**Full-size walking humanoid robot**

**Who needs it and why**
- University labs and demonstration teams order one robot at a time, steer it by radio, write their own motion software and repair it themselves.

**What it must do**
- Electric, with 21 driven axes: one in the waist, six in each leg, four in each arm.
- Carry 2 kg in each hand, at least 500 mm from shoulder to fingertip.
- Run for 1 hour at a mean of 400 W from a 48 V battery that is changed without tools.
- Balance on one leg for 20 seconds with both loads.
- Squat: knees bend 115 degrees, hips 95 degrees forward.
- Keep its sole flat on a floor that tilts 20 degrees sideways.

**Limits**
- 1,380 mm tall in its bent-knee walking stance.
- 45 kg with battery.
- Passes a clear doorway of 800 mm with its arms down.

**Surroundings and safety**
- Dry heated rooms, hard floors.
- Emergency stop on the robot and by radio, to ISO 13850.
- Hangs from the customer's gantry by a 50 mm webbing sling, which must catch a fall at three times the robot's weight.

**Volume, cost and making**
- 50 a year. Build cost under 30,000 euros, with no tooling that needs years to pay back.
- We have a general machine shop with sheet-metal, welding, printing and electronics benches. Outside suppliers cast, forge, mould, cut gears, harden, wind motors, lay up composites and coat.

---

**What one leg has to hold**

1. **Weight.** Torso 11.5 kg, pelvis 4.9, each leg 13.7 and each arm 3.8 add up to 51.4 kg, plus 0.4 kg of wire. That is over the 45 kg asked, so I size for the real figure. With both hand loads it is 55.8 kg, or 547 N.

2. **Joint loads.**
   - Hip roll: on one leg, about 44.5 kg hangs 0.175 m inside the hip. 44.5 x 9.81 x 0.175 = 76 N m. Walking loads each hip half the time: 76 x √0.5 = 54 N m RMS, so near the drive's rated 58 that its heat in walking must be measured.
   - Knee: 507 N acting 0.15 m from a bent knee is also 76 N m.
   - Ankle: the flat sole ends 80 mm ahead of the ankle. 547 x 0.08 = 44 N m.
   - Shoulder, arm level: 2 x 9.81 x 0.51 = 10 N m, plus about 7.5 N m for the arm itself.

**One gearbox front for nine leg and waist joints**

3. **Low ratio.** A 12-tooth sun in a 96-tooth ring gives 1 + 96/12 = 9:1. The unloaded knee turns at 860 degrees/s. The same motor behind a 50:1 strain-wave reducer would give 155, too slow for a recovery step, and would cost more.

4. **Sizes.** Three motor lengths share one gearbox, gear case and output, which serves the cost aim. Output torque is motor torque x ratio x 0.93.

| Joint | Needs, N m | Rated / peak, N m |
|---|---|---|
| Hip roll | 54 RMS, 76 on one leg | 58 / 120 |
| Knee | up to 76 | 40 / 120 |
| Hip pitch | 27 in a squat: half the upper body, 137 N x 0.2 m | 40 / 120 |
| Hip yaw, waist | 26 in the hip on one leg, thigh 20 degrees forward: 76 x sin 20° | 30 / 85 |
| Ankle pitch, two motors | 44 | 27 / 80 |
| Shoulder | 17.5 | 18 / 54 |
| Elbow, arm yaw | about 6 | 13 / 40 |

   A crossed roller bearing in each output takes the tilting load, so the hips and shoulders need no second bearing. Six M5 screws grip the large output: 6 x 7.9 kN x 0.15 x 25 mm = 178 N m, against a peak of 120. The arms and ankles use bought two-stage gear sets, 20:1 and 40:1.

**Hips that fit between the arms**

5. **Pitch, then roll, then yaw, all through one point.** This keeps the leg's kinematics simple. The two pitch drives lie back to back in the pelvis. Each reaches 70.8 mm behind its face, so two just fit in 142 mm. A pitch drive outside the thigh would reach 146 + 38 + 71 = 255 mm from the middle, where the arms hang. As built, the hip drums reach 209 mm and the arms hang a few degrees out.

**A knee that folds**

6. **Drive above the knee.** It sits 100 mm up the thigh and works the shin through a 40 mm crank, an equal lever and a 100 mm rod. A drive on the knee axis would put body weight through its output bearing and its mass lower in the leg. Here a 20 mm shaft in two double-row bearings takes the weight.
   - The rod stays 25 degrees from dead centre at both ends of 0 to 130 degrees. Its force there is 120 / (0.040 x sin 25°) = 7.1 kN.
   - Its 15 x 8 mm shank runs 5.5 mm off the line of force, to pass the knee shaft. That gives 59 + 130 = 189 MPa in 42CrMo4.

**Two small motors for the ankle**

7. **Drives in the shin.** A direct pitch drive of 110 mm diameter would leave 70 - 55 = 15 mm above the floor, less than sole and foot plate need. The 78 mm shoulder drive would clear them, but is rated at only 18 N m against the 44 needed. Two small drives with cranks and rods share both axes instead: together they pitch, against each other they roll. Drive and mounting wall add up to 53 + 5 = 58 mm, the shin's width there. The rod ends tilt 35 degrees, enough for 25 degrees of roll and its stop.

8. **Feet.** A milled plate is glued into a bought trainer. At 100 feet a year, a moulded sole would not repay its tool.

**A torso that can be hung up and opened**

9. **Frame.** Two 4 mm plates, 124 mm apart, are joined by webs into a box. The battery slides out through the left flank after one thumb screw and one plug.

10. **Sling bar.** An 18 mm bar joins brackets on the shoulder mounts, so a catch does not bend the rear plate. 3 x 547 N over 268 mm gives 110 N m, or 192 MPa in 7075.

11. **No brakes.** They would add mass to a robot already too heavy. It sinks when stopped, so the sling is part of its use. The sling does not hold knees and loaded arms, which could strike or trap whoever pressed the button, so before release each driver must be made to short its motor's windings when the 48 V goes; how slowly the joints then sink has to be tested. Waist, hip pitch, hip yaw, inward hip roll, straight knee, both ankle axes, shoulder pitch and arm yaw have hard stops about 3 degrees past their range, which spare the cables and rods.

12. **Power and cables.** Stop button and radio contact lie in series and open two switches ahead of all drives; the computer stays on. Each limb's cable runs from drive to drive with 48 V and a CAN pair, in free loops outside the joints, tied on both sides. Every chain has its own fuse.

**Making**
- Legs and pelvis: mostly 7075, milled or turned from stock. Arms and torso frame: mostly 6061. Castings would need patterns and still need every bearing seat machined.
- Shin, hip drum and shoulder drum are each one piece for both sides, which halves the set-ups.
- Gears and planet pins: 16MnCr5, hardened; ring gear in 42CrMo4. Knee rod, ankle cranks, and the pins and shafts of knee and ankle: 42CrMo4.
- Frame plates: laser-cut. Battery tray: cut and bent.
- Shells, hood, cowls and hands: printed, so no moulds.
- Bought: motors, bearings, small gear sets, rod ends, battery, computer, lidar, head modules and the straps for the hand loads, which the parts list still lacks.

**Assembly and service**
1. Build and test each drive alone.
2. Join the pelvis and its pitch drives, then the hips.
3. Build thigh and shin apart, the shin with its ankle drives, foot and trainer. Join them with the knee shaft, then screw the thigh to the hip.
4. Fit waist, frame with its boards, shoulders, head and battery, then the arms.
5. Lay the cables, prove the stop circuit, then fit the shells and the sling bar.

A faulty drive comes out whole, once its plugs, its screws and the links that cover them are off.

**Check against the brief**

| Target | Verdict |
|---|---|
| 21 axes | Met |
| 1,380 mm in walking stance | Met within 3 mm: hips at 698 mm, head top 684 above them; 1,404 with straight legs |
| 45 kg | **Missed: 51.8 kg**. Question to the buyer: may it weigh 52 kg? Otherwise 6.8 kg must come out before the first is sold |
| 2 kg a hand | To be tested: the shoulder is almost at its rating with the arm level, and the hand is a rigid closed fist, so the load is to hang from a hook-and-loop strap, one for each hand in the box, not in the model yet. Closed round the 49 mm wrist, it cannot slip over the 80 mm fist |
| 500 mm reach | Met: about 570 to the knuckles of the fist, 515 to its curled fingertips |
| 1 hour at 400 W | Met at that mean: 480 Wh / 400 W = 1.2 h; walking draw to be tested |
| Battery change without tools | Met |
| 20 s on one leg | To be tested: hip roll, knee and ankle can run above rating, below peak, watched by thermistors |
| Knee 115, hip 95 degrees | Range met: 130 and 110. A deep squat asks about 47 N m of each knee (half of 467 N x 0.2 m), above its 40 rating, so how long it holds is to be tested |
| 20 degrees sideways | Met: 25 |
| 800 mm doorway | Met: about 695 with the arms 7 degrees out |
| Dry rooms | Met; not for wet use |
| ISO 13850 stop | **Missed** until the switches have their overcurrent trips and the drivers short the windings, which the design below still lacks; then to be tested |
| Sling catch at three times weight | Bar calculated at 192 MPa; whole path to be tested |
| 50 a year, 30,000 euros | Not costed, so not shown: every part must be priced before release. Served by shared gearboxes, pieces common to both sides, bought shoes and no moulds |

Weak spots still open:
- Outward hip roll, the fully bent knee, shoulder roll and elbow have only software limits, which go dead with the drives. A sinking robot can fold past them, so each needs a hard stop before the first is sold.
- The output screws of elbow and arm yaw grip less than the drive's 40 N m peak, at which they slip slightly onto their dowels. Their drivers' current must be capped below that grip; these joints need only about 6 N m.
- With full pitch and roll together, an ankle crank comes within about 22 degrees of dead centre. Peak torque there loads the rod ends and their M6 screws hard, with 40 / (0.045 x sin 22°) = 2.4 kN; their strength must be worked out, then proved on a rig.

The gravest: the soft-start switches have no current limit of their own; they rely on the fuse and the battery's protection. A short could leave both stuck closed and disable the stop, so no robot may leave the shop until each switch has its own fast overcurrent trip, proved with a dead short.

design.py (build123d, millimetres) builds the pieces and their assembly, and ends with product, the parts list, where each made piece names the folder of its shop programs. Its other words: bodies: what moves as one, the first standing still; joins: how the copies of a body hold; joints: a tree, each at 0 in the pose drawn; loops: pins that close a linkage; couples: gears, screws, belts and cables; order: each copy with the way it comes from, and how far; show: about six seconds of the product at work; yearly: how many are made in a year; spec: the ratings, loads, sizes and flows of such a product; drives: what moves each axis; tools: tool points with their payload; balances: it walks, flies, swims or balances; harnesses: wires and cables with their ends, holds and runs, cut to length. Part 1 of 5:

FILE: design.py
"""Electric humanoid with 21 axes: waist, two legs of six and two arms of four."""

import math
from functools import cache
from types import SimpleNamespace

from build123d import *


RIGHT, LEFT = -1, 1  # the robot's own sides, as the sign of x
SIDES = {RIGHT: "right", LEFT: "left"}

# Skeleton. Each link is drawn upright about its own joint; the torso shares the pelvis's origin.
HIP_X, THIGH, SHIN, ANKLE_Z = 146, 330, 320, 70
SHOULDER_X, SHOULDER_Z, UPPER_ARM, FOREARM, HAND = 245, 422, 245, 205, 120

PELVIS_LEAN, RIGHT_KNEE = 2.5, 33
LEG_LEAN, LEG_SWING = {RIGHT: 2, LEFT: 1}, {RIGHT: 20, LEFT: 14}
ARM_SWING, ARM_LIFT, ELBOW_BEND = {RIGHT: 0, LEFT: 6}, {RIGHT: 4, LEFT: 7}, 6

# Ranges from the upright pose: about +x for pitch, outward for roll
RANGE = {"waist": (-70, 70), "hip pitch": (-110, 30), "hip roll": (-20, 45), "hip yaw": (-45, 45), "knee": (0, 130),
         "ankle pitch": (-50, 25), "ankle roll": (-25, 25), "shoulder pitch": (-170, 60), "shoulder roll": (-10, 120),
         "arm yaw": (-90, 90), "elbow": (-120, 0)}
STOP_MARGIN = 3  # hard stops stand this far past a range, so that no cable or linkage ends a joint's travel
# The controller keeps the hands off hips and thighs

# Fits and screw holes
LEAD, SLIP, PRESS = 0.5, 0.04, 0.04  # lead-in chamfer; play of a spigot; interference
DOWEL_SLIP, DOWEL_ROOM = 0.03, 0.1  # play of a hole that goes over a pressed dowel: reamed on the mill; drilled, jig-reamed or bought
CLEAR = {2: 2.4, 2.5: 2.9, 3: 3.4, 4: 4.5, 5: 5.5, 6: 6.6, 8: 9}  # ISO 273 medium
SINK = {2: 4.3, 2.5: 5, 3: 6, 4: 7.5, 5: 9.5, 6: 11}  # counterbores for ISO 4762
PITCH = {2: 0.4, 2.5: 0.45, 3: 0.5, 4: 0.7, 5: 0.8, 6: 1, 8: 1.25}

# The joint drives. z = 0 is the mounting face, +z the output, +x the sockets; front, nut and motor name the pieces that they share
# Torque is the motor's own, rated and peak, in N m: 2 pi r^2 x stack length x a shear in the air gap of at most 19 and 50 kPa
GEARING_EFFICIENCY = 0.93
LARGE = SimpleNamespace(
    name="Large", front="Large", nut="Large", motor="Large", own_gears=True, d=110, ratio=9, torque=(3.6, 10.2),
    pilot=90, plate=6, mount_m=4, mount_n=8, mount_pcd=101, mount_screw=10,
    face=7, boss=64, out_m=5, out_pcd=50, out_thread=12, spigot=30, recess=10, dowel=4, out_dowels=1,
    bearing=(70, 86, 8), nut_d=79, ring_d=87, ring_end=-21.5, planets=3, pin_d=8, pin_hole=7.97, pin_pcd=43.2, shank=8,
    case_m=3, case_pcd=103, case_seat=-3.2, case_screw=25, case_dowel=3, case_dowels=1, register=98, room=96.5, floor=-50.5, back=-53,
    stator=(56, 88, 18), winding=3, floor_gap=1, rotor_d=95.5, disc=(-22.6, -24.9), rotor_bearings=(6802, 6801), hub_top=-30.5, set_back=0)
MEDIUM = SimpleNamespace(
    name="Medium", front="Medium", nut="Medium", motor="Medium", own_gears=False, d=78, ratio=20, torque=(0.97, 2.9),
    pilot=60, plate=5, mount_m=3, mount_n=6, mount_pcd=70, mount_screw=8,
    face=6, boss=42, out_m=4, out_pcd=32, out_thread=10, spigot=20, recess=6, dowel=3, out_dowels=1,
    bearing=(45, 56, 5), nut_d=51, ring_d=62, ring_end=-23, planets=3, pin_d=5, pin_hole=5.07, pin_pcd=32, shank=6,
    case_m=2.5, case_pcd=72, case_seat=-2.7, case_screw=25, case_dowel=2.5, case_dowels=3, register=66, room=66, floor=-43.8, back=-46,
    stator=(30, 58, 11), winding=2.5, floor_gap=1, rotor_d=64.5, disc=(-24, -26), rotor_bearings=(6800, 688), hub_top=-29.3, set_back=0)
SMALL = SimpleNamespace(
    name="Small", front="Small", nut="Small", motor="Small", own_gears=False, d=60, ratio=40, torque=(0.36, 1.08),
    pilot=44, plate=5, mount_m=3, mount_n=6, mount_pcd=53, mount_screw=8,
    face=5.5, boss=28, out_m=3, out_pcd=21, out_thread=9, spigot=12, recess=2.5, dowel=3, out_dowels=3,
    bearing=(30, 41, 5), nut_d=36, ring_d=46, ring_end=-22.5, planets=4, pin_d=4, pin_hole=4.07, pin_pcd=21, shank=6,
    case_m=2, case_pcd=54.6, case_seat=-5.2, case_screw=20, case_dowel=2.5, case_dowels=3, register=50, room=50, floor=-40, back=-42,
    stator=(24, 43, 9), winding=2, floor_gap=1, rotor_d=48.6, disc=(-23.4, -25.4), rotor_bearings=(6800, 688), hub_top=-28, set_back=0)
LARGE.driver = SimpleNamespace(name="Large", cover_d=80, cover_h=13.8, cover_grip=8, board_d=68, screw_pcd=62, lead_pcd=63, socket_y=11,
                               pad=(13, 38), pad_x=-19.5, feeds={"J1": "+48V", "J2": "+48V"})
MEDIUM.driver = SMALL.driver = SimpleNamespace(name="Small", cover_d=60, cover_h=10, cover_grip=7.5, board_d=48, screw_pcd=42, lead_pcd=37, socket_y=8.4,
                                               pad=(7, 23), pad_x=-11.3, feeds={"J1": "+48V_J1", "J2": "+48V_J2"})  # a 5 A fuse at each socket
# The drive of hip pitch and knee: the large one with the longest motor of which two fit back to back in the pelvis
STRONG = SimpleNamespace(**vars(LARGE) | dict(name="Strong", motor="Strong", torque=(4.8, 14.3), stator=(56, 88, 24), winding=2.5, floor_gap=0.5,
                                              floor=-55, back=-57))
# The hip roll's drive: the large one with a longer motor, because it holds the body up at every step
LONG = SimpleNamespace(**vars(LARGE) | dict(name="Long", motor="Long", torque=(6.9, 14.3), stator=(56, 88, 30), floor=-62.5, back=-65))
# The ankle's drive: the small motor behind a bearing that takes the overhung crank, and screws that hold its peak by friction
ANKLE = SimpleNamespace(**vars(SMALL) | dict(
    name="Ankle", front="Ankle", d=72, pilot=59, mount_pcd=66.5, out_m=4, out_pcd=22, out_thread=10, bearing=(30, 55, 10), ring_d=56, pin_pcd=22,
    case_m=3, case_dowel=3, case_pcd=64, case_seat=-4.5, case_screw=25, set_back=1, ring_end=-23.5, disc=(-24.4, -26.4), hub_top=-29, floor=-41, back=-43))
DRIVE_PLAY, SPIGOT_H, DOWEL_DEPTH, CASE_SPIGOT_H, AIR_GAP, COVER_ROOF = 0.4, 2, 4, 1.5, 0.3, 1.2
NUT_PITCH, NUT_RELIEF, NUT_GAP, NUT_SLOT = 0.75, (-0.3, 1), 0.8, (5, 1.5)  # the bearing nut: relief from and to; under the face; width, depth
MODULE, SUN_TEETH, PLANET_TEETH, RING_TEETH, SHIFT, BACKLASH = 0.8, 12, 42, 96, 0.3, 0.06
GEAR_TOP, GEAR_W, NEEDLE_D, SUN_END, PLANET_HOLES, PLANET_HOLE_D = -9.8, 10, 12, -42, (21.5, 6), 5
SUN_GRIP, NEEDLE_GRIP, BEARING_GRIP, ROTOR_GRIP, BOND, PUSH = 0.03, 0.02, 0.01, 0.006, 0.03, 0.02  # press fits; play for retaining compound; g6
RING_SEAT, SUN_SEAT, PLANET_BORE = LARGE.ring_d - PUSH, LARGE.shank + SUN_GRIP, NEEDLE_D - NEEDLE_GRIP
RING_FLANGE, CASE_DOWEL, CASE_DOWEL_BITE, PIN_GRIP = 1.5, 8, 3.5, 0.02
SHIM_T, NIP = 0.2, 0.02  # each shim is picked for its bearing's measured width, so that the ring gear's nose nips the outer ring
PLANET_PIN_SPAN, PLANET_PIN_HEAD = (GEAR_TOP - GEAR_W - 0.2, 4), 1
GEAR_WALL_T, GEAR_WALL_BORE, SEALANT = 0.4, 15, 0.05
V_RING, V_RING_SQUEEZE, SEAL_GROOVE_D, SEAL_BOSS_D = (14, 20, 4.5), 0.3, 24, 29  # V-14A: shaft, outside, fitted width
SEAL_SEAT = LARGE.ring_end - GEAR_WALL_T - V_RING[2]
ENCODER_ROD_D, ENCODER_SPIGOT, SUN_BORE = 4, (3, 6), 4.3
MAGNET, MAGNET_CUP_D, MAGNET_PROUD, ENCODER_BUSH = (3, 2), 3.05, 0.8, (5.5, 4)  # proud of the housing's back; the bush's outside and length
BOARD_GAP, BOARD_T, PAD_T, LEAD_ANGLES = 2.5, 1.6, 2, (150, 180, 210)
PLUG_WINDOW, PLUG_OFFSET = (20.8, 12), 0.5  # an XT30 plug is centred on its contacts, not on the socket's body
SENSOR_ANGLE, SENSOR_PCD, SENSOR_HOLE = 120, 2.4, 0.7  # the stator's five sensor leads
SOCKET_PEGS = (15.8, 2.35)  # Micro-Fit 43650-0400: x, and y to each side of its middle
BALL_BEARINGS = {688: (8, 16, 5), 6800: (10, 19, 5), 6801: (12, 21, 5), 6802: (15, 24, 5)}

# Pelvis and waist
BARREL_D, BARREL_X, BARREL_TOP, BARREL_FRONT = 118, 71, 62, -46
BARREL_BACK, BARREL_HEEL, BARREL_OPEN_X, BARREL_OPEN_Y = 62, -52, 44, 40
BARREL_HEEL_R, BARREL_TUCK = 64, [(44, -40), (BARREL_BACK, -30)]  # the yaw cup swings round the heel and under the back
BARREL_SCREWS = [(-38, 54), (36, 55), (54, 36), (48, -35), (40, -44)]
BARREL_DOWELS = [(51, 51), (55, -26)]
BARREL_WINDOW = [(-25, -4), (-7, -37), (7, -37), (25, -4)]
COLUMN_W, COLUMN_DEPTH, COLUMN_TOP, COLUMN_ROOF = 134, 92, 117, 111
COLUMN_SCREWS = [(x, y) for x in (-58, 58) for y in (-28, 28)]
COLUMN_FOOT_W, COLUMN_FOOT_H = 140, 10
WAIST_Z, WAIST_D, WAIST_PAD_W, WAIST_TOP = 128, 120, 76, 198
WAIST_LUG_R, LUG_GAP = (48, WAIST_D / 2), 0.5  # stop lugs, and the air over each

# Hip
DRUM_D, DRUM_WAIST_D, DRUM_RIM, ROLL_Y, DRUM_BACK = 126, 117, 12, -30, 32
LUG_X, LUG_H, LUG_WALL = BARREL_X + LARGE.face - HIP_X, 92, 7
STOP_SCREWS, STOP_T = [(-46, 42), (-61, 42), (-64.5, 0), (-61, -42)], 4
STOP_DOWELS = [(-57, 30), (-57, -30)]
HIP_RIB_R, HIP_RIB_W, HIP_RIB_H, HIP_RIB_ANGLE, HIP_RIBS = 42, 4, 4.5, 5, (90, 270)  # the pitch stop: the drum's two ribs
HIP_PLATE_D, HIP_PLATE_T, HIP_DISC_T, HIP_HUB_D, HIP_NECK_W, HIP_FOOT_T, HIP_FLARE = 112, 12, 3, 66, 58, 13, 10
CUP_TOP, CUP_ROOF, CUP_SHOULDER, CUP_SILL, CUP_WINDOW_Y, YAW_Z = -83, 4.5, 10, -104.5, 27, -156
CUP_SCREWS = [(x, y) for x in (-19, 19) for y in (-43, 43)]
RING_PCD, RING_SCREWS, YAW_LUG_H = 118, 8, 5

# Thigh and knee
THIGH_X, THIGH_R, THIGH_TOP, NOSE_R = 38, 59, YAW_Z - LARGE.face, 40
CAP_T, CAP_Y, CAP_SCREW_X = 10.5, 50, (-26, 0, 26)
KNEE_DRIVE_X, KNEE_DRIVE_Z = 15, -230
CRANK, CRANK_T, CRANK_ANGLE, EYE_R, ROD_T, ROD_GAP = 40, 8, 25, 13, 8, 0.5
KNEE_ROD = THIGH + KNEE_DRIVE_Z
PIN_D, PIN_FLATS, PIN_BUSH_D, PIN_M, PIN_SPIGOT_D, PIN_SPIGOT_H, PIN_SINK = 16, 19, 18, 8, 12, 3, 0.2
PIN_HEADS = {"Crank pin": 1.5, "Knee pin": 5}  # the first is held in a vice, the second by a spanner from behind the bent knee
PIN_JOURNAL_D, PIN_JOURNAL = PIN_D - 0.06, ROD_T + 2 * ROD_GAP - 0.3
KNEE_BEARING, KNEE_FACES, KNEE_BOSS_X = (20, 42, 16), (-33, 27), 29.5  # 3004, double row; the x of the pair's outer faces
KNEE_GROOVE, KNEE_CLIP_T, KNEE_PLAY = (44.5, 1.85), 1.75, 0.1  # DIN 472 for a 42 bore; play at each of the shin's ears
KNEE_BACKS = (KNEE_FACES[0] + KNEE_BEARING[2], KNEE_FACES[1] - KNEE_BEARING[2])
KNEE_BORE, KNEE_SHAFT_D = KNEE_BEARING[1] - 0.03, KNEE_BEARING[0] - PUSH  # N7, g6
COVER_T, BULGE_D, BULGE_X = 5.5, 80, 53
COVER_SCREWS = [(-50, -183), (50, -183), (-34, -281)]

# Shin, ankle and foot
EAR_X, EAR_T, EAR_R, SHIN_X, ANKLE_X, ANKLE_EAR_T, ANKLE_R = 46, 7, 38, 29, 22.5, 8.5, 13
SHIN_FRONT = [(-46, -8), (-57, -80), (-46, -216), (-5, -290)]
SHIN_TAPER = [(EAR_X, -45), (33.5, -96), (SHIN_X, -143), (SHIN_X, -222), (ANKLE_X, -298)]  # half width, z
SHIN_BACK = [(42, -218), (40, -128), (14, -76), (14, -52), (32, -40)]
FORK_LIP, FORK_FLOOR, ANKLE_SLOT, ANKLE_PLUG_DIP = -10, -58, 20.5, 30
ANKLE_PLUG_SILL = -156  # the upper ankle drive's cables leave above the rib between the drives
ANKLE_NICHE = (11, 30, -1.5)  # takes the foot's lug in a deep squat: half width, height, floor
SHIN_POCKETS = [((32, -30), (22, -83), -46), ((24, -85.5), (24, -158.5), -47.5), ((24, -161.5), (24, -222), -40),
                ((24, -190), (23, -236), -32), ((23, -215), (22, -256), -20.5),
                ((22, -235), (19, -280), -7.5)]  # half width and z at top and bottom, floor; open to the back
ANKLE_DRIVES = {"upper": (1, -9, -122), "lower": (-1, -2, -198)}  # the side it faces, y, z
ANKLE_CRANK, ANKLE_CRANK_T, ANKLE_CRANK_R, ANKLE_BOSS_D, ANKLE_BOSS_T, ANKLE_ROD_D = 45, 5, (17, 9), 13, 6, 8  # radii at hub and tip
ANKLE_RODS = {"upper": 197, "lower": 122}  # ball to ball
BALL_D, BALL_W, BALL_NECK, ROD_END_D, ROD_END_W, ROD_END_L = 16, 16, 9, 23, 5.5, 30  # M6 rod end that tilts 35 degrees; the roll stop takes 31.5
ROD_THREAD, ROD_ENGAGED, LOCK_NUT = 16, 10, (10, 3)  # ISO 4035 M6: across flats, thickness
CROSS_L, CROSS_H, CROSS_PIN, BUSH_D, BUSH_FLANGE = 30, 20, 10, 12, 1
CROSS_PIN_D, CROSS_BORE, ROLL_PIN_L, PULLER = CROSS_PIN - 0.03, CROSS_PIN - 0.07, 20, (5, 8)  # e7 in the bushes; the roll pins' puller thread
ANKLE_STOP_D, ANKLE_STOP_L = 6, 45
FOOT_SHAFT, FOOT_BALL_X, FOOT_SHAFT_D, FOOT_SEAT_L = (-ANKLE_CRANK, -5), 38.5, 12, 24
FOOT_SEAT_D, FOOT_LUG_END = FOOT_SHAFT_D + PRESS, FOOT_SHAFT[0] - 10
SOLE_T, FOOT_T, FOOT_LUG_W = 20, 6, 20
FOOT_PLATE = [(14, -119), (33, -104), (44, -68), (36, -5), (35, 56), (16, 74)]  # half of its outline
FOOT_WINDOWS = [(15, 30, -52, -8), (15, 29, 0, 44)]  # lightening

# The trainers, from toe to heel round one side: x and y of the upper on the sole, z of the sole's rim, z of the upper's shoulder, the collar
LAST = [(0, -128, 29, 49, (0, -62, 66)), (26, -121, 27, 48, (10, -62, 65)), (44, -100, 24, 48, (21, -62, 62)),
        (51, -72, 22, 46, (33, -59, 54)), (49, -45, 22, 41, (40, -45, 48)), (45, -20, 24, 48, (38, -25, 58)),
        (42, 10, 28, 54, (34, 2, 69)), (42, 42, 31, 57, (32, 36, 70)), (31, 71, 33, 61, (22, 62, 80)), (0, 82, 33, 63, (0, 71, 85))]
TOE_IN, TOE_SPRING, HEEL_BEVEL, INSOLE_T, UPPER_T, COLLAR_R = 5, (-80, 10), (60, 4), 2, 2.5, 3  # spring and bevel: from y, rise
SOLE_ROWS, TREAD_GROOVES = [(2, 0), (4, 4), (4.5, 10), (3.5, 18)], range(-92, 60, 19)  # how far the sole stands out, z; y of each groove
TONGUE_ROWS = [(-103, 9, 52), (-90, 14, 59), (-76, 16, 64), (-66, 17, 69), (-58, 14, 74)]  # y, half width, z
TRAINER = {"sole": (115, "foam", "#565e6a rubber"), "upper": (60, "fabric", "#262a33 fabric"), "lace": (4, "fabric", "#15171c fabric")}  # grams, material, finish
LACE_D, EYELET_D, EYELETS = 3, 4.4, [(17, -97), (19, -87), (20, -77), (21, -68)]

# Arm
SHOULDER_D, SHOULDER_ROLL_Y, SHOULDER_BACK, SHOULDER_NECK_D = 86, -27, 24, 46
SHOULDER_DRIVE_X, SHOULDER_LUG_X, SHOULDER_POCKET_X = 181, -48, -44
SHOULDER_RIB_R, SHOULDER_RIB_ANGLE, SHOULDER_ARC_R = 30, 10, (26.5, 31.5)  # the pitch stop: the drum's rib and its half angle, the mount's arc
SHOULDER_JIG_HOLES, SHOULDER_INDEX = [(-43.5, -12), (-43.5, 12)], (4.5, 34, 38)  # for the zeroing jig; its slot's width, from and to
SHOULDER_PLATE_T, SHOULDER_PLATE_D, SHOULDER_PLATE_END, SHOULDER_TIP_D = 8, 62, -140, 34
ARM_CUP_D, ARM_CUP_TOP, ARM_YAW_Z, ARM_PAD_W = 72, -56, -120, 48
ARM_CUP_SCREWS = [(-19, -64), (19, -64), (-17, -88), (17, -88)]
ARM_CUP_DOWELS = [(17, -76), (-15, -106)]
ARM_ROWS = [(32, -125.5), (32, -132), (27, -175), (27, -195), (43, -235)]  # radius, z
ARM_BORE, ARM_ROOF, ELBOW_R, ELBOW_X, ARCH_W, ARCH_Z, ARM_SLOT = 42, 8, 33, 29, 38, (-222, -188), (18, 6, -167)
ARM_LUG_R, ARM_LUG_W, ARM_LUG_ANGLE, ARM_LUG_H = 26.5, 6, 10, 3.5  # the yaw stop
TRUNNION_BEARING, TRUNNION_ROOF = BALL_BEARINGS[6800], 1  # the elbow's idle side
BULGE_ARCS = [((30, 21), (34.7, 12), (36.8, 1)), ((36.8, 1), (38.1, -17), (38.5, -34)), ((38.5, -34), (37, -50), (33, -65)),
              ((33, -65), (30, -75), (28.6, -86))]  # the forearm's head: radius and z at the start, middle and end of each arc
FOREARM_EAR_R, FOREARM_EAR_ROOT, FOREARM_EAR_FILLET, FOREARM_X, WRIST_R, WRIST_BORE = 18, 22, 6.5, 36, 24.5, 44
KNUCKLE_R, KNUCKLE_T, KNUCKLE_LAND, KNUCKLE_ENDS = 41, 1.5, 4, (22, -8)  # the crowned shell over the elbow's barrel; its ends' z, in front and behind
SOCKET_R, THROAT_R, THROAT_SLOPE, SOCKET_LIP_Z = KNUCKLE_R + 1, ELBOW_R + 1, 25, -24  # the forearm's hollow round the knuckle
LINER_T, LINER_FOOT = 2, -57
FOREARM_BORES = [(51, LINER_FOOT), (50, -132), (47, -172)]  # diameter, floor
STRAP_X, STRAP_END = -30, -64
STRAP_SCREWS, STRAP_DOWELS = [(y, z) for y in (-9, 9) for z in (-47, -56)], [(0, -46), (0, -59)]
WRIST_SCREWS, WRIST_SEAT, WRIST_PLUG = [(-8, -184), (8, -184)], 22.5, 28
PALM_ROWS = [(-104, 14, 28, 2), (-98, 20, 35, 2), (-86, 24, 39, 3), (-68, 26, 40, 3), (-50, 29, 37, 1), (-32, 28, 30, 0),
             (-10, 24.5, 24.5, 0)]  # z, half thickness, half width, how far its middle lies outward
CUFF_R, CUFF_L = 26.5, 14
FINGER_PATH = [(17, -60), (27, -94), (2, 10 - HAND), (-24, -104), (-24, -66)]  # x, z: from the back of the hand over the knuckles to the tip
FINGERS = [(-28, 9.5, 2), (-8.5, 9.6, 0), (10.5, 9, 2), (28, 8, 6)]  # y, radius, how much shorter
THUMB_PATH, THUMB_R, HAND_WALL = [(0, -14, -26), (2, -42, -54), (-1, -44, -98)], 10.5, 2.5

# Torso
FRAME_Y, FRAME_T, FRAME_TOP = 62, 4, 482
FRAME_ROWS = [(31, 134), (31, 198), (66, 198), (66, 292), (104, 292), (104, 378), (144, 378), (144, 466), (70, FRAME_TOP + 3)]
TONGUE_SCREWS = [(side * x, z) for side in (-1, 1) for x, z in ((24, 144), (24, 186), (10, 191))]
WEB_FOOT, WEB_LEAN, WEB_T, WEB_L = (36, 203), 20, 8, 201  # the torso's two shear webs
WEB_NOTCH, WEB_WINDOW, WEB_SCREW_AT = (46.5, 94), (48, 110, 187), (4.2, 100, 195)  # half widths and places along the web
MOUNT_X, MOUNT_T, MOUNT_H = 134, 10, 92
MOUNT_SCREW_Z = (-34, 0, 34)
NECK_PLATE_W, NECK_PLATE_T, NECK_PLATE_SCREW_X, NECK_SLOT = 102, 8, (-45, 45), (25, 52)
BATTERY, TRAY_T, TRAY_H, TRAY_SCREWS = (214, 92, 82), 2, 26, [(x, y) for x in (-32, 32) for y in (-54, 54)]
TRAY_X, TRAY_TAB_W, TRAY_STOP_W, BATTERY_SCREWS = 95, 13.5, 40, [(85, 30)]
HATCH = (-20, 51, 174, 344)  # the battery's way out through the left flank: y and z, from and to
IMU_Z, IMU_PLATE, IMU, IMU_SINK, IMU_SCREW_SINK = 245, (104, 68, 10), (44, 34, 16), 5, 3.5
IMU_STEPS = [(84, 58, 2), (74, 50, IMU_SINK)]  # width, height, depth
IMU_PLATE_SCREWS, IMU_SCREWS = [(x, IMU_Z + z) for x in (-46, 46) for z in (-28, 28)], [(x, IMU_Z) for x in (-16, 16)]
BOARD_Z, HUB_X, HUB_BOARD, POWER_BOARD, BOARD_MARGIN, SPACER_H = 334, 50, (80, 66), (124, 66), 4.5, 6
HUB_CHAINS = {ref: SimpleNamespace(amps=amps, nets=(f"+48V_{name}", "GND", f"CANH{bus}", f"CANL{bus}"))
              for ref, name, bus, amps in (("J2", "HIP", 1, 15), ("J3", "WAIST", 1, 10), ("J4", "LEG", 2, 15), ("J5", "ARM", 3, 5))}
GROMMET_Z, GROMMET_HOLE, VENT_Z = 293, 22, 352
COMPUTER, COMPUTER_Z = (124, 42, 76), 430
COMPUTER_SCREWS = [(x, COMPUTER_Z + z) for x in (-50, 50) for z in (-30, 30)]
STOP_BUTTON_Z, HANDLE_Z, HANDLE_D, HANDLE_M, HANDLE_THREAD, HANDLE_REACH = 380, SHOULDER_Z + MOUNT_SCREW_Z[2] / 2, 18, 8, 17, 95
BRACKET_FOOT, BRACKET_ARM, BRACKET_FILLET = (8, 84), 20, 3.3  # the foot's thickness and height
STOP_BUTTON_SCREWS = [(x, STOP_BUTTON_Z) for x in (-15, 15)]
RESISTOR, RESISTOR_AT, RESISTOR_HOLES = (50, 14.5, 15), (-58, 384), (39.7, 21.4)  # the braking resistor, in the usual 50 W housing
CUT_OUT = (16, 11)  # the bimetal switch on the resistor: diameter, height
SHELL_ROWS = [(126, 68, 73, 73), (140, 98, 79, 79), (158, 120, 86, 86), (200, 129, 95, 93), (284, 145, 104, 100),
              (374, 157, 110, 104), (440, 161, 107, 102), (468, 161, 99, 99), (485, 157, 89, 91), (497, 144, 77, 78),
              (508, 118, 62, 64), (519, 86, 45, 48), (526, 52, 30, 34)]  # z, half width, to the front, to the back
SHELL_WALL, SHELL_FULLNESS, SEAM, BACK_SPLIT_Z = 2.5, 4.5, 0.3, 288
BREAST_ROWS = [(340, 166, 112), (400, 168, 114), (440, 168, 112), (472, 167, 104), (490, 161, 92), (502, 146, 79), (512, 120, 64),
               (523, 87, 46), (530, 52, 31)]  # the raised plate on the chest: z, half width, to the front
BREAST_EDGE, BREAST_CORNER_R = [(62, 404), (78, 382), (100, 382), (124, 357), (149, 357), (149, 560)], 14
BREAST_FULLNESS, BREAST_EDGE_R = 6, 3
NECKLINE = [(14, -42), (40, -18), (40, 44)]
BAY_EDGE = [(170, 284), (141, 284), (108, 352), (88, 374)]  # the chest's lower edge, from the side inward
COWL_ROWS, COWL_X = [(60, 160), (56, 174), (49, 188), (44, 192)], 192  # radius, x
COWL_PCD, COWL_SCREW_ANGLE = 100, -21
CHEST_SCREWS = [(x, z) for x in (-84, 84) for z in (406, 452)]
BACK_SCREWS = [(-120, 448), (120, 448), (-94, 312), (94, 312)]
LOIN_SCREWS = [(x, z) for x in (-54, 54) for z in (210, 278)]

# Head
NECK_DEPTH, NECK_TOP, NECK_SCREW_X, NECK_SINK = 20, 602, (-10, 10), 4
NECK_ROWS = [(17, FRAME_TOP), (17, 566), (40, 590), (40, NECK_TOP)]  # half width, z
NECK_WINDOWS = [((0, 556), (0, 590), 4.5), ((13, 572), (24, 584), 3.3), ((0, 508), (0, 522), 10)]  # from, to, radius
OUTRIGGER_T, OUTRIGGER_BAR, OUTRIGGER_ROOTS = 4, 8, [(32, 594), (9, 540)]
HOOD_W, HOOD_DEPTH, HOOD_H, HOOD_WALL, HOOD_SILL, HOOD_BROW = 80, 80, 82, 4, 10, 30
LIDAR, LIDAR_DOME_D, LIDAR_SCREWS = (65, 65, 36), 48, [(x, y) for x in (-24, 24) for y in (-18, 18)]
HEAD_UNITS = {"Camera": SimpleNamespace(at=(-95, 561), lean=0, screws=[(11, 17), (11, -17)], socket=(-7, 0)),
              "Stop receiver": SimpleNamespace(at=(-43, 559), lean=-20, screws=[(0, 16), (0, -16)], socket=(0, 0)),
              "Loudspeaker": SimpleNamespace(at=(43, 559), lean=0, screws=[(-6, -12), (33, -12)], socket=(0, 4)),
              "Radio": SimpleNamespace(at=(99, 597), lean=0, screws=[(-11, -11), (13, -11)], socket=(0, 5))}
CAMERA, CAMERA_FINS, CAMERA_EYE = (38, 16, 48), (7, 11.5, 16), (-10, 15, 15)  # the fins' x; the range finder's x, z and diameter
LENS_AT, LENS_D, LENS_L, LENS_HOOD = (-9, -7), 20, 14, (27, 16)
SPEAKER_D, SPEAKER_DEPTH, SPEAKER_MAGNET, STAND_OFF = 45, 24, (24, 9), 6
AERIAL_AT, AERIAL_L, AERIAL_DIP = (-18, 3), 74, 42

# Cable tie mounts on the left side's links: the spot, the way out of the face, the way of the cable
TIE_M, TIE_STUD, TIE_HEIGHTS = 4, 4.5, {"Tie mount": 4.5, "Tie post": 12, "Tie pillar": 25}
PILLAR_M, PILLAR_FLATS, PILLAR_STUD = 3, 5, 5
TIES = {"waist": ((WAIST_PAD_W / 2, 57, 160), (1, 0, 0), (0, 1, -0.5)),
        "rump": ((57, BARREL_BACK, 24), (0, 1, 0), (0, 0, -1)),
        "haunch": ((54, BARREL_BACK, -24), (0, 1, 0), (1, 0, 0)),
        "crotch": ((37, BARREL_OPEN_Y, -46), (0, 1, 0), (0.35, 0, -1)),
        "hip": ((-52, DRUM_BACK, 42), (0, 1, 0), (0.25, 0, 1)),
        "hip, turned over": ((-52, DRUM_BACK, -42), (0, 1, 0), (0, 0, 1)),
        "cup rear": ((-58, 11, CUP_SILL), (0, 0, 1), (1, 0, 0)),
        "cup front": ((-58, -11, CUP_SILL), (0, 0, 1), (-1, 0, 0)),
        "thigh": ((-THIGH_X, 49, -185), (-1, 0, 0), (0, 1, -0.3)),
        "knee": ((-THIGH_X, -28, -284), (-1, 0, 0), (0, -0.3, -1)),
        "shin": ((-SHIN_X, 9, -84), (-1, 0, 0), (0, 0.2, -1)),
        "shin, other leg": ((SHIN_X, 9, -84), (1, 0, 0), (0, 0.2, -1)),
        "armpit": ((MOUNT_X - SHOULDER_X, 24, -40), (-1, 0, 0), (0, 0, -1)),
        "upper arm": ((0, ARM_ROWS[2][0], -183), (0, 1, 0), (0, 0, -1)),
        "shoulder": ((-45, SHOULDER_BACK - 5, -25), (0, 1, 0), (4, 0, -7)),  # a pillar has the way across its two cables
        "shoulder, turned over": ((-45, SHOULDER_BACK - 5, 25), (0, 1, 0), (4, 0, 7)),
        "arm cup": ((0, ARM_CUP_D / 2 - 0.5, -86.5), (0, 1, 0), (1, 0, 0))}
TALL_TIES = {**dict.fromkeys(("waist", "rump", "haunch", "hip", "knee", "shin"), "Tie post"), "shoulder": "Tie pillar", "arm cup": "Tie pillar"}
TRAY_LASHING = (-54, WAIST_TOP + 14)
NECK_TIES = {"Stop receiver": (-32, 467), "Camera": (-19, 467), "Lidar supply": (-6.5, 467), "Lidar": (6.5, 467), "Loudspeaker": (19, 467),
             "Radio": (32, 467)}  # on the rear frame

# Sockets of the bought units: kind, mouth, the way out, the way of the pins
SOCKETS = {"USB-A": (12.5, 5.1, 12), "USB-C": (8.4, 2.6, 6.5), "RJ45": (11.9, 6.8, 13), "XT60": (15.5, 8.2, 8), "Micro-Fit 1x2": (6.9, 3.9, 6),
           "JST PH 2": (5.8, 4.5, 4.5), "JST XH 2": (7.3, 5.7, 5), "JST XH 4": (12.3, 5.7, 5)}  # width, height, depth
BACKWARD, PANEL_Y, XT60_SHROUD = ((0, 1, 0), (1, 0, 0)), COMPUTER[1] - FRAME_Y, 1
PORTS = {"Battery": {"power": ("XT60", (96, 20, WAIST_TOP + TRAY_T + BATTERY[2]), (0, 0, 1), (0, -1, 0)),
                     "charger": ("XT60", (BATTERY[0] / 2, -24, WAIST_TOP + 34), (1, 0, 0), (0, 1, 0))},
         "Computer": {name: (kind, (x, PANEL_Y, COMPUTER_Z + z), *BACKWARD) for name, kind, x, z in (
             ("Camera", "USB-A", -22, 8), ("Lidar", "RJ45", 0, 8), ("Loudspeaker", "USB-A", 20, 8), ("Radio", "USB-A", 42, 8),
             ("power", "Micro-Fit 1x2", -52, -22), ("right hub", "USB-A", -14, -24), ("Inertial unit", "USB-A", -34, -10), ("left hub", "USB-A", 30, -22))},
         "Inertial unit": {"data": ("USB-C", (-IMU[0] / 2, -81, IMU_Z + 6), (-1, 0, 0), (0, 0, 1))},
         "Stop button": {"power": ("JST XH 2", (0, FRAME_Y + FRAME_T, STOP_BUTTON_Z), (0, -1, 0), (1, 0, 0))},
         "Lidar": {"data": ("RJ45", (6, LIDAR[1] / 2, -22), *BACKWARD), "power": ("JST PH 2", (-8, LIDAR[1] / 2, -22), *BACKWARD)},
         **{unit: {port: (kind, (HEAD_UNITS[unit].socket[0], 0, HEAD_UNITS[unit].socket[1]), *BACKWARD)} for unit, port, kind in (
             ("Stop receiver", "power", "JST XH 4"), ("Camera", "data", "USB-C"), ("Loudspeaker", "data", "USB-C"), ("Radio", "data", "USB-C"))}}


X, Y, Z = Vector(1, 0, 0), Vector(0, 1, 0), Vector(0, 0, 1)
CUT = Mode.SUBTRACT
CENTRE = [(0, 0)]


def cos(degrees):
    return math.cos(math.radians(degrees))


def sin(degrees):
    return math.sin(math.radians(degrees))


def bolt_circle(pcd, count, first=0):
    return [(pcd / 2 * cos(first + k * 360 / count), pcd / 2 * sin(first + k * 360 / count)) for k in range(count)]


def both_sides(half):
    """A symmetric outline from its right half."""
    return [*half, *[(-u, v) for u, v in reversed(half)]]


def facing(origin, z_dir, x_dir=None):
    return Location(Plane(origin, x_dir=x_dir, z_dir=z_dir))


def point(frame, *at):
    return (frame * Pos(*at)).position


def way(frame, direction):
    return point(frame, direction) - frame.position


def reflected(place, side):
    """A seat on the other side of the robot."""
    flip = lambda v: Vector(side * v.X, v.Y, v.Z)
    return facing(flip(place.position), flip(way(place, Z)), flip(way(place, X)))


def across(axis, at):
    """The sketch plane square to an axis: (y, z) across x, (x, z) across y, (x, y) across z."""
    return {"x": Plane.YZ.offset(at), "y": Plane.XZ.offset(-at), "z": Plane.XY.offset(at)}[axis]


def outline(corners, radius=0):
    """A closed sketch through corners, rounded if a radius is given."""
    with BuildSketch() as sketch:
        turn = sum(a[0] * b[1] - a[1] * b[0] for a, b in zip(corners, [*corners[1:], corners[0]]))
        Polygon(*(corners if turn > 0 else corners[::-1]), align=None)
        if radius:
            fillet(sketch.vertices(), radius)
    return sketch.sketch


def panel(u0, u1, v0, v1, radius=0):
    return outline([(u0, v0), (u1, v0), (u1, v1), (u0, v1)], radius)


def lobe(a, radius_a, b, radius_b):
    """Two circles and the tangents between them."""
    way = math.degrees(math.atan2(b[1] - a[1], b[0] - a[0]))
    spread = math.degrees(math.acos((radius_a - radius_b) / math.dist(a, b)))
    on = lambda centre, radius, angle: (centre[0] + radius * cos(way + angle), centre[1] + radius * sin(way + angle))
    with BuildSketch() as sketch:
        with BuildLine():
            ThreePointArc(on(a, radius_a, spread), on(a, radius_a, 180), on(a, radius_a, -spread))
            Line(on(a, radius_a, -spread), on(b, radius_b, -spread))
            ThreePointArc(on(b, radius_b, -spread), on(b, radius_b, 0), on(b, radius_b, spread))
            Line(on(b, radius_b, spread), on(a, radius_a, spread))
        make_face()
    return sketch.sketch


def sector(inner, outer, middle, half):
    """A piece of a ring, half an angle to each side of its middle."""
    with BuildSketch() as sketch:
        with BuildLine():
            arcs = [CenterArc((0, 0), radius, middle - half, 2 * half) for radius in (inner, outer)]
            for end in (0, 1):
                Line(arcs[0] @ end, arcs[1] @ end)
        make_face()
    return sketch.sketch


def curved_slot(radius, width, middle, half):
    with BuildSketch() as sketch:
        SlotArc(Edge.make_circle(radius, start_angle=middle - half, end_angle=middle + half), width)
    return sketch.sketch


def sharp_corners(sketch):
    """The vertices of a sketch at which its outline changes direction."""
    def way(edge, vertex):
        return edge.tangent_at(0 if (edge @ 0 - Vector(vertex)).length < 1e-4 else 1)
    meeting = lambda v: [way(e, v) for e in sketch.edges() if any((Vector(w) - Vector(v)).length < 1e-4 for w in e.vertices())]
    return [v for v in sketch.vertices() if len(ways := meeting(v)) == 2 and abs(ways[0].dot(ways[1])) < 0.999]


def prism(sketch, axis, start, end, mode=Mode.ADD):
    """Extrudes a sketch along an axis, between two coordinates."""
    extrude(across(axis, min(start, end)) * sketch, abs(end - start), dir={"x": X, "y": Y, "z": Z}[axis], mode=mode)


def posts(spots, d, axis, start, end, mode=Mode.ADD, at=Location()):
    with Locations(*[at * Location(across(axis, (start + end) / 2)) * Pos(*spot) for spot in spots]):
        Cylinder(d / 2, abs(end - start), mode=mode)


def holes(spots, d, axis, start, end, at=Location()):
    posts(spots, d, axis, start, end, CUT, at)


def sunk_holes(spots, m, axis, mouth, seat, end, at=Location()):
    """Clearance holes for cap screws, counterbored from mouth to seat."""
    holes(spots, SINK[m], axis, mouth, seat, at)
    holes(spots, CLEAR[m], axis, seat, end, at)


def chamfered(corners):
    """The points of an outline in which a third figure chamfers its corner."""
    points = []
    for before, corner, after in zip([corners[-1], *corners], corners, [*corners[1:], corners[0]]):
        here = Vector(corner[:2])
        points += [here + (Vector(o[:2]) - here).normalized() * corner[2] for o in (before, after)] if corner[2:] else [here]
    return [(p.X, p.Y) for p in points]


def turned(corners, mode=Mode.ADD, at=Location()):
    """Revolves a half section of (radius, z) corners about z."""
    revolve(at * (Plane.XZ * outline(chamfered(corners))), Axis.Z.located(at), mode=mode)


def ring(bore, d, start, end, mode=Mode.ADD):
    turned([(bore / 2, start), (d / 2, start), (d / 2, end), (bore / 2, end)], mode)


def lead_in(d, mouth, size=LEAD):
    """Chamfers or countersinks the mouth of a bore; mouth's z points out of it."""
    turned([(0, 0), (0, -size), (d / 2, -size), (d / 2 + size, 0)], CUT, mouth)


def spigot(d, at):
    turned([(0, 0), (d / 2 - SLIP / 2, 0), (d / 2 - SLIP / 2, SPIGOT_H, LEAD), (0, SPIGOT_H)], at=at)


def rim_of(part, axis, at):
    """The outer edges of the largest flat face at a coordinate."""
    index = "xyz".index(axis)
    flat = [f for f in part.faces().filter_by((Axis.X, Axis.Y, Axis.Z)[index]) if abs(tuple(f.center())[index] - at) < 1e-4]
    return max(flat, key=lambda f: f.area).outer_wire().edges()


def mount_spots(drive):
    return bolt_circle(drive.mount_pcd, drive.mount_n, 180 / drive.mount_n)


def output_spots(drive):
    return bolt_circle(drive.out_pcd, 6, 30)


def output_dowels(drive):
    return bolt_circle(drive.out_pcd, drive.out_dowels)


def drive_seat(drive, at, depth=0, pilot_depth=None):
    """The pocket, pilot bore and screw holes that take a drive's case."""
    if depth:
        holes(CENTRE, drive.d + DRIVE_PLAY, "z", -depth, 0, at)
    holes(CENTRE, drive.pilot, "z", 0, pilot_depth or drive.plate, at)
    sunk_holes(mount_spots(drive), drive.mount_m, "z", drive.plate, drive.plate - drive.mount_m, 0, at)


def output_flange(drive, at, grip, mouth=0, piloted=True):
    """The spigot, dowel holes and screw holes by which a link sits on a drive's output."""
    face = at * Pos(0, 0, drive.face)
    if piloted:
        spigot(drive.spigot, face * Rot(180, 0, 0))
    holes(output_dowels(drive), drive.dowel + DOWEL_SLIP, "z", 0, DOWEL_DEPTH + 2 if max(grip, mouth) > 10 else max(grip, mouth), face)
    holes(output_spots(drive), CLEAR[drive.out_m], "z", 0, grip, face)
    if mouth:
        holes(output_spots(drive), SINK[drive.out_m], "z", grip, mouth, face)


def tie_seat(name):
    return facing(*TIES[name])


def tie_holes(*names, depth=8, m=TIE_M):
    for name in names:
        holes(CENTRE, m, "z", 0, -depth, tie_seat(name))


def even(rows, count):
    """Rows at even steps, on curves that pass through the given ones and never overshoot them."""
    steps = [math.hypot(b[0] - a[0], max(abs(v - u) for u, v in zip(a[1:], b[1:]))) for a, b in zip(rows, rows[1:])]
    rates = [[(v - u) / h for u, v in zip(a, b)] for a, b, h in zip(rows, rows[1:], steps)]
    slopes = [rates[0], *([2 * p * q / (p + q) if p * q > 0 else 0 for p, q in zip(a, b)] for a, b in zip(rates, rates[1:])), rates[-1]]
    out = []
    for i in range(count):
        s, k = i * sum(steps) / (count - 1), 0
        while k < len(steps) - 1 and s > steps[k]:
            s, k = s - steps[k], k + 1
        t, h = s / steps[k], steps[k]
        out.append([(1 + 2 * t) * (1 - t) ** 2 * a + t * (1 - t) ** 2 * h * p + t * t * (3 - 2 * t) * b + t * t * (t - 1) * h * q
                    for a, b, p, q in zip(rows[k], rows[k + 1], slopes[k], slopes[k + 1])])
    return out


def inside(rows, wall):
    """The rows of the room in a shell: each is moved in square to the outline."""
    out = []
    for k, row in enumerate(rows):
        a, b = rows[max(k - 1, 0)], rows[min(k + 1, len(rows) - 1)]
        slopes = [(v - u) / (b[0] - a[0]) for u, v in zip(a[1:], b[1:])]
        shift = wall * math.sin(math.atan(max(slopes, key=abs)))
        out.append([row[0] + shift, *[size + slope * shift - wall * math.hypot(1, slope) for size, slope in zip(row[1:], slopes)]])
    return out


def full_section(axis, at, half, low, high, fullness):
    """A closed curve across an axis, with a half width and a reach each way; fullness 2 is an ellipse."""
    turns = [(k + 0.5) * 360 / 28 for k in range(28)]
    scale = lambda t: (abs(cos(t)) ** fullness + abs(sin(t)) ** fullness) ** (-1 / fullness)
    points = [(half * cos(t) * scale(t), (high if sin(t) > 0 else low) * sin(t) * scale(t)) for t in turns]
    return Wire([Edge.make_spline([across(axis, at).from_local_coords(p) for p in points], periodic=True, parameters=list(range(29)))])


def sculpted(rows, axis, fullness):
    """A smooth solid through rows (place, half width, reach one way, reach the other)."""
    return Solid.make_loft([full_section(axis, *row, fullness) for row in rows])


def mirrored(part):
    with BuildPart() as other:
        mirror(part, Plane.YZ)
    return other.part


def swing(axis):
    """The middle of a joint's travel from hard stop to hard stop, and half of that travel."""
    low, high = RANGE[axis]
    return (low + high) / 2, (high - low) / 2 + STOP_MARGIN


def case_spots(drive):
    return bolt_circle(drive.case_pcd, drive.mount_n)


def case_dowels(drive):
    return bolt_circle(drive.case_pcd, drive.case_dowels, 180 / drive.mount_n)


def flange_span(drive):
    """Back and front of the ring gear's flange, which lies between the housing and the gear case."""
    back = drive.ring_end + CASE_SPIGOT_H
    return back, back + RING_FLANGE


def pin_spots(drive):
    return bolt_circle(drive.pin_pcd, 3, 60)


def cover_spots(driver):
    return bolt_circle(driver.cover_d - 5.4, 3, 60)


def board_spots(driver):
    return bolt_circle(driver.screw_pcd, 2, 90)

def lead_spots(driver):
    return [(driver.lead_pcd / 2 * cos(angle), driver.lead_pcd / 2 * sin(angle)) for angle in LEAD_ANGLES]


def sensor_spots(driver, way=1, pcd=SENSOR_PCD, count=5):
    """The leads of the stator's Hall sensors and thermistor; way is -1 on the driver, which lies face down."""
    x, y = bolt_circle(driver.lead_pcd, 1, SENSOR_ANGLE)[0]
    return [(x + u, -way * (y + v)) for u, v in bolt_circle(pcd, count, SENSOR_ANGLE + 180)]


def stack_span(drive):
    """Back and front of the stator's laminations."""
    back = drive.floor + drive.floor_gap + drive.winding
    return back, back + drive.stator[2]


def rotor_seats(drive):
    """Bore, outside, back and front of the rotor's front and rear bearing."""
    (bore_a, d_a, w_a), (bore_b, d_b, w_b) = (BALL_BEARINGS[number] for number in drive.rotor_bearings)
    front, back = drive.hub_top, drive.back + 1.5
    return (bore_a, d_a, front - w_a, front), (bore_b, d_b, back, back + w_b)


def gear_case_section(drive):
    _, d, w = drive.bearing
    joint, seat = flange_span(drive)[1], (d - BEARING_GRIP) / 2
    return [(d / 2 - 2, SPIGOT_H), (drive.pilot / 2 - SLIP / 2, SPIGOT_H, LEAD), (drive.pilot / 2 - SLIP / 2, 0), (drive.d / 2, 0, 0.3),
            (drive.d / 2, joint, 0.3), (drive.ring_d / 2, joint, LEAD), (drive.ring_d / 2, 0.3 - w), (seat, 0.3 - w, 0.3), (seat, 0), (d / 2 - 2, 0)]


def gear_case(drive):
    """The case screws clamp the output bearing and its shim between its lip and the ring gear's nose, and the ring's flange against its back."""
    joint = flange_span(drive)[1]
    with BuildPart() as case:
        turned(gear_case_section(drive))
        holes(mount_spots(drive), drive.mount_m, "z", 0, -drive.mount_screw - 1)
        sunk_holes(case_spots(drive), drive.case_m, "z", SPIGOT_H, drive.case_seat, joint)
        holes(case_dowels(drive), drive.case_dowel - PIN_GRIP, "z", joint, joint + CASE_DOWEL_BITE + 1)
        if drive is LARGE:
            holes(bolt_circle(99.5, 16, 180 / 16), 8, "z", 0, joint)  # lightening
    return case.part


def ring_nose(drive):
    return NIP - SHIM_T - drive.bearing[2]


def ring_outside(drive):
    """Nose, flange and spigot of a ring gear, from front to back."""
    (back, front), nose, spigot_r = flange_span(drive), (drive.ring_d - PUSH) / 2, (drive.register - SLIP) / 2
    return [(nose, ring_nose(drive), 0.3), (nose, front), (drive.d / 2, front), (drive.d / 2, back), (spigot_r, back), (spigot_r, drive.ring_end, 0.3)]


def flange_holes(drive):
    """The nose centres the ring and the screws grip it. A gear set's three dowels take what an overload leaves over; the large ring's one only clocks it."""
    holes(case_spots(drive), CLEAR[drive.case_m], "z", *flange_span(drive))
    holes(case_dowels(drive), drive.case_dowel + DOWEL_ROOM, "z", *flange_span(drive))


def housing_section(drive):
    (_, front_d, front_back, top), (_, rear_d, rear_back, _) = rotor_seats(drive)
    front, rear = (front_d + BOND) / 2, (rear_d + BOND) / 2
    joint, r, hub, ledge = flange_span(drive)[0], drive.d / 2, drive.stator[0] / 2 - 0.02, drive.driver.board_d / 2 + 0.48
    shoulder, board = stack_span(drive)[0], drive.back - BOARD_GAP
    flange, waist = drive.case_seat - drive.case_screw - 3.8, max(drive.room / 2 + 2, drive.driver.cover_d / 2)
    wall_seat = [(d / 2, drive.ring_end - GEAR_WALL_T - SEALANT) for d in (drive.room, drive.register) if drive.own_gears]
    outside = [(r, drive.back, 0.3)] if drive is SMALL else [(r, flange, 0.3), (waist, flange), (waist, drive.back, 0.3)]
    return [(front, top, 0.3), (hub, top, LEAD), (hub, shoulder), (hub + 1.5, shoulder), (hub + 1.5, drive.floor),
            (drive.room / 2, drive.floor), *wall_seat, (drive.register / 2, joint, 0.3), (r, joint), *outside, (ledge, drive.back),
            (ledge, board, 0.3), (ledge - 6.5, board), (ledge - 6.5, drive.back), (rear_d / 2 - 1, drive.back),
            (rear_d / 2 - 1, rear_back), (rear, rear_back), (rear, front_back, 0.3), (front, front_back)]


def housing(drive):
    """The motor's cup: its hub carries the stator outside and the rotor's bearings inside, its back the driver."""
    joint = flange_span(drive)[0]
    with BuildPart() as cup:
        turned(housing_section(drive))
        for way in (-1, 1):
            prism(panel(way * 3.5, way * 50, -50, 50), "z", drive.back, drive.back - BOARD_GAP, CUT)
        holes(case_spots(drive), drive.case_m, "z", joint, drive.case_seat - drive.case_screw - 2.3)
        holes(case_dowels(drive), drive.case_dowel + DOWEL_ROOM, "z", joint, joint - DOWEL_DEPTH)
        holes(cover_spots(drive.driver), 2, "z", drive.back, drive.back + 7)
        holes(board_spots(drive.driver), 2, "z", drive.back - BOARD_GAP, drive.floor)
        holes(lead_spots(drive.driver), 3.2, "z", drive.back, drive.floor)
        holes(sensor_spots(drive.driver, pcd=0, count=1), 3.8, "z", drive.back, drive.floor)
        if drive.own_gears:
            holes(bolt_circle(41, 8, 22.5), 11, "z", drive.floor + 2, joint)  # lightening, closed toward the driver
    return cup.part


def carrier_section(drive):
    (bore, _, w), (relief_back, relief_front) = drive.bearing, NUT_RELIEF
    r, relief, back, land, rod = (bore + BEARING_GRIP) / 2, bore / 2 - 0.6, -w - 1.5, drive.face - NUT_GAP, (ENCODER_SPIGOT[0] - PIN_GRIP) / 2
    return [(rod, drive.face - drive.recess), (drive.spigot / 2, drive.face - drive.recess), (drive.spigot / 2, drive.face, 0.3),
            (drive.boss / 2, drive.face, LEAD), (drive.boss / 2, land), (bore / 2, land, LEAD), (bore / 2, relief_front), (relief, relief_front),
            (relief, relief_back), (r, relief_back), (r, -w), (r + 1.8, -w), (r + 1.8, back), (rod, back)]


def carrier(drive):
    """The planet carrier, which is also the output disc."""
    with BuildPart() as disc:
        turned(carrier_section(drive))
        holes(output_spots(drive), drive.out_m, "z", drive.face, drive.face - drive.out_thread)
        holes(output_dowels(drive), drive.dowel - PIN_GRIP, "z", drive.face, drive.face - DOWEL_DEPTH - 1)
        holes(pin_spots(drive), drive.pin_hole, "z", drive.face, drive.ring_end)
    return disc.part


def bearing_nut_section(drive):
    bore, top = drive.bearing[0] / 2, drive.face - NUT_GAP
    return [(bore, 0), (drive.nut_d / 2, 0, LEAD), (drive.nut_d / 2, top, 0.3), (bore, top)]


def bearing_nut(drive):
    """Clamps the output bearing's inner ring against the carrier's shoulder; a four-lug socket turns it, and threadlocker keeps it."""
    (w, depth), top = NUT_SLOT, drive.face - NUT_GAP
    with BuildPart() as nut:
        turned(bearing_nut_section(drive))
        with Locations((0, 0, top)), PolarLocations(0, 2, angular_range=180):
            Box(drive.d, w, 2 * depth, mode=CUT)
    return nut.part


def rotor_hub_section(drive):
    (front_bore, _, front_back, front), (rear_bore, _, _, rear) = rotor_seats(drive)
    (top, under), fit, end = drive.disc, drive.stator[1] / 2 + AIR_GAP - 0.02, drive.back - MAGNET_PROUD
    seat, front_r, rear_r = sun_end(drive) - 1, (front_bore + ROTOR_GRIP) / 2, (rear_bore + ROTOR_GRIP) / 2  # k5
    neck, bush, bush_end = front_bore / 2 + 1.2, ENCODER_BUSH[0] / 2, end + ENCODER_BUSH[1]
    boss = [(SEAL_BOSS_D / 2, under), (SEAL_BOSS_D / 2, front + 0.6, 2), (neck, front + 0.6)] if drive.own_gears else [(neck, under)]
    return [(drive.shank / 2, top, 0.3), (drive.rotor_d / 2, top), (drive.rotor_d / 2, top - 1), (fit, top - 1), (fit, under, 0.3),
            *boss, (neck, front), (front_r, front), (front_r, rear, 0.3), (rear_r, rear), (rear_r, end, 0.3),
            (bush, end, 0.3), (bush, bush_end), (2.25, bush_end), (2.25, seat), (drive.shank / 2, seat)]


def rotor_hub(drive):
    """Disc and hollow shaft in one; the magnet ring is bonded to its rim and the sun pressed into its front."""
    with BuildPart() as hub:
        turned(rotor_hub_section(drive))
        if drive.own_gears:
            ring(V_RING[0], SEAL_GROOVE_D, SEAL_SEAT, drive.disc[0], CUT)
            holes(bolt_circle(62, 10), 13, "z", *drive.disc)  # lightening
    return hub.part


def sun_end(drive):
    return SUN_END if drive.own_gears else drive.disc[0] - 9


def sun_shank(drive):
    """Knurled where the hub is thick, ahead of its bearing; under the journal it is only a pilot with play."""
    knurl, pilot, step = (drive.shank + SUN_GRIP) / 2, (drive.shank - PUSH) / 2, drive.hub_top
    return [(knurl, drive.disc[0]), (knurl, step), (pilot, step), (pilot, sun_end(drive), LEAD)]


def cover_section(driver):
    r, room, top = driver.cover_d / 2, driver.board_d / 2 + 0.5, -driver.cover_h
    return [(0, top), (r, top, LEAD), (r, 0), (room, 0, 0.3), (room, top + COVER_ROOF), (0, top + COVER_ROOF)]


def driver_cover(driver, section=None):
    """Each XT30 plug has a window of its own; over Micro-Fit sockets the roof is open, for the plug's latch and a finger on it."""
    w, h = PLUG_WINDOW
    with BuildPart() as cover:
        turned(section or cover_section(driver))
        if driver is LARGE.driver:
            for y in (PLUG_OFFSET - driver.socket_y, PLUG_OFFSET + driver.socket_y):
                prism(panel(10, 50, y - w / 2, y + w / 2), "z", 0, -h, CUT)
        else:
            prism(panel(10, 50, -2 * driver.socket_y - 1, 2 * driver.socket_y + 1, 2.2), "z", 0, -2 * driver.cover_h, CUT)
        sunk_holes(cover_spots(driver), 2, "z", -2 * driver.cover_h, -driver.cover_grip, 0)
    return cover.part


def driver_board(driver):
    """Seen from the cover, with the sockets toward +x."""
    with BuildPart() as board:
        posts(CENTRE, driver.board_d, "z", 0, BOARD_T)
        holes(board_spots(driver), 2.2, "z", 0, BOARD_T)
        holes(lead_spots(driver), 1.8, "z", 0, BOARD_T)
        holes(sensor_spots(driver, -1), SENSOR_HOLE, "z", 0, BOARD_T)
        if driver is SMALL.driver:
            holes([(SOCKET_PEGS[0], u * driver.socket_y + v * SOCKET_PEGS[1]) for u in (-1, 1) for v in (-1, 1)], 3, "z", 0, BOARD_T)
    return board.part


def encoder_rod(drive):
    """Brings the output's angle back through the hollow rotor. Its spigot is pressed into the carrier up to the shoulder; its other end
    runs in the rotor's bush and holds the magnet in a cup, so that motor and gears come off over it."""
    (d, length), shoulder, tip = ENCODER_SPIGOT, -drive.bearing[2] - 1.5, drive.back - MAGNET_PROUD
    r, fit, cup = ENCODER_ROD_D / 2, d / 2, MAGNET_CUP_D / 2
    with BuildPart() as rod:
        turned([(0, shoulder + length), (fit, shoulder + length, 0.3), (fit, shoulder), (r, shoulder), (r, tip, 0.15),
                (cup, tip), (cup, tip + MAGNET[1]), (0, tip + MAGNET[1])])
    return rod.part


def tooth_flank(teeth, shift, thinner, root, tip):
    """Radius and half angle of an involute tooth at the foot, middle and tip of its flank."""
    pitch, base = MODULE * teeth / 2, MODULE * teeth / 2 * cos(20)
    involute = lambda r: math.sqrt(r * r / base ** 2 - 1) - math.acos(base / r)
    half = (MODULE * (math.pi / 2 + 2 * shift * sin(20) / cos(20)) - thinner) / (2 * pitch) + involute(pitch)
    foot = max(root, base + 0.01)
    return [(r, math.degrees(half - involute(r))) for r in (foot, (foot + tip) / 2, tip)]


def tip_radius(teeth, shift, above=1):
    return MODULE * (teeth / 2 + shift + above)


def toothed(teeth, shift, thinner=BACKLASH, below=1.25, above=1):
    root, tip = tip_radius(teeth, shift, -below), tip_radius(teeth, shift, above)
    flank = tooth_flank(teeth, shift, thinner, root, tip)
    polar = lambda r, angle: (r * cos(angle), r * sin(angle))
    edges = []
    for middle in (k * 360 / teeth for k in range(teeth)):
        for way in (-1, 1):
            edges.append(Edge.make_three_point_arc(*[polar(r, middle + way * half) for r, half in flank]))
            if flank[0][0] > root:
                edges.append(Edge.make_line(*[polar(r, middle + way * flank[0][1]) for r in (root, flank[0][0])]))
        edges.append(Edge.make_three_point_arc(*[polar(tip, middle + way * flank[2][1]) for way in (-1, 0, 1)]))
        edges.append(Edge.make_line(polar(root, middle + flank[0][1]), polar(root, middle + 360 / teeth - flank[0][1])))
    return Face(Wire(edges))


RING_SPACES = dict(teeth=RING_TEETH, shift=-SHIFT, thinner=-BACKLASH, below=0.8, above=1.25)
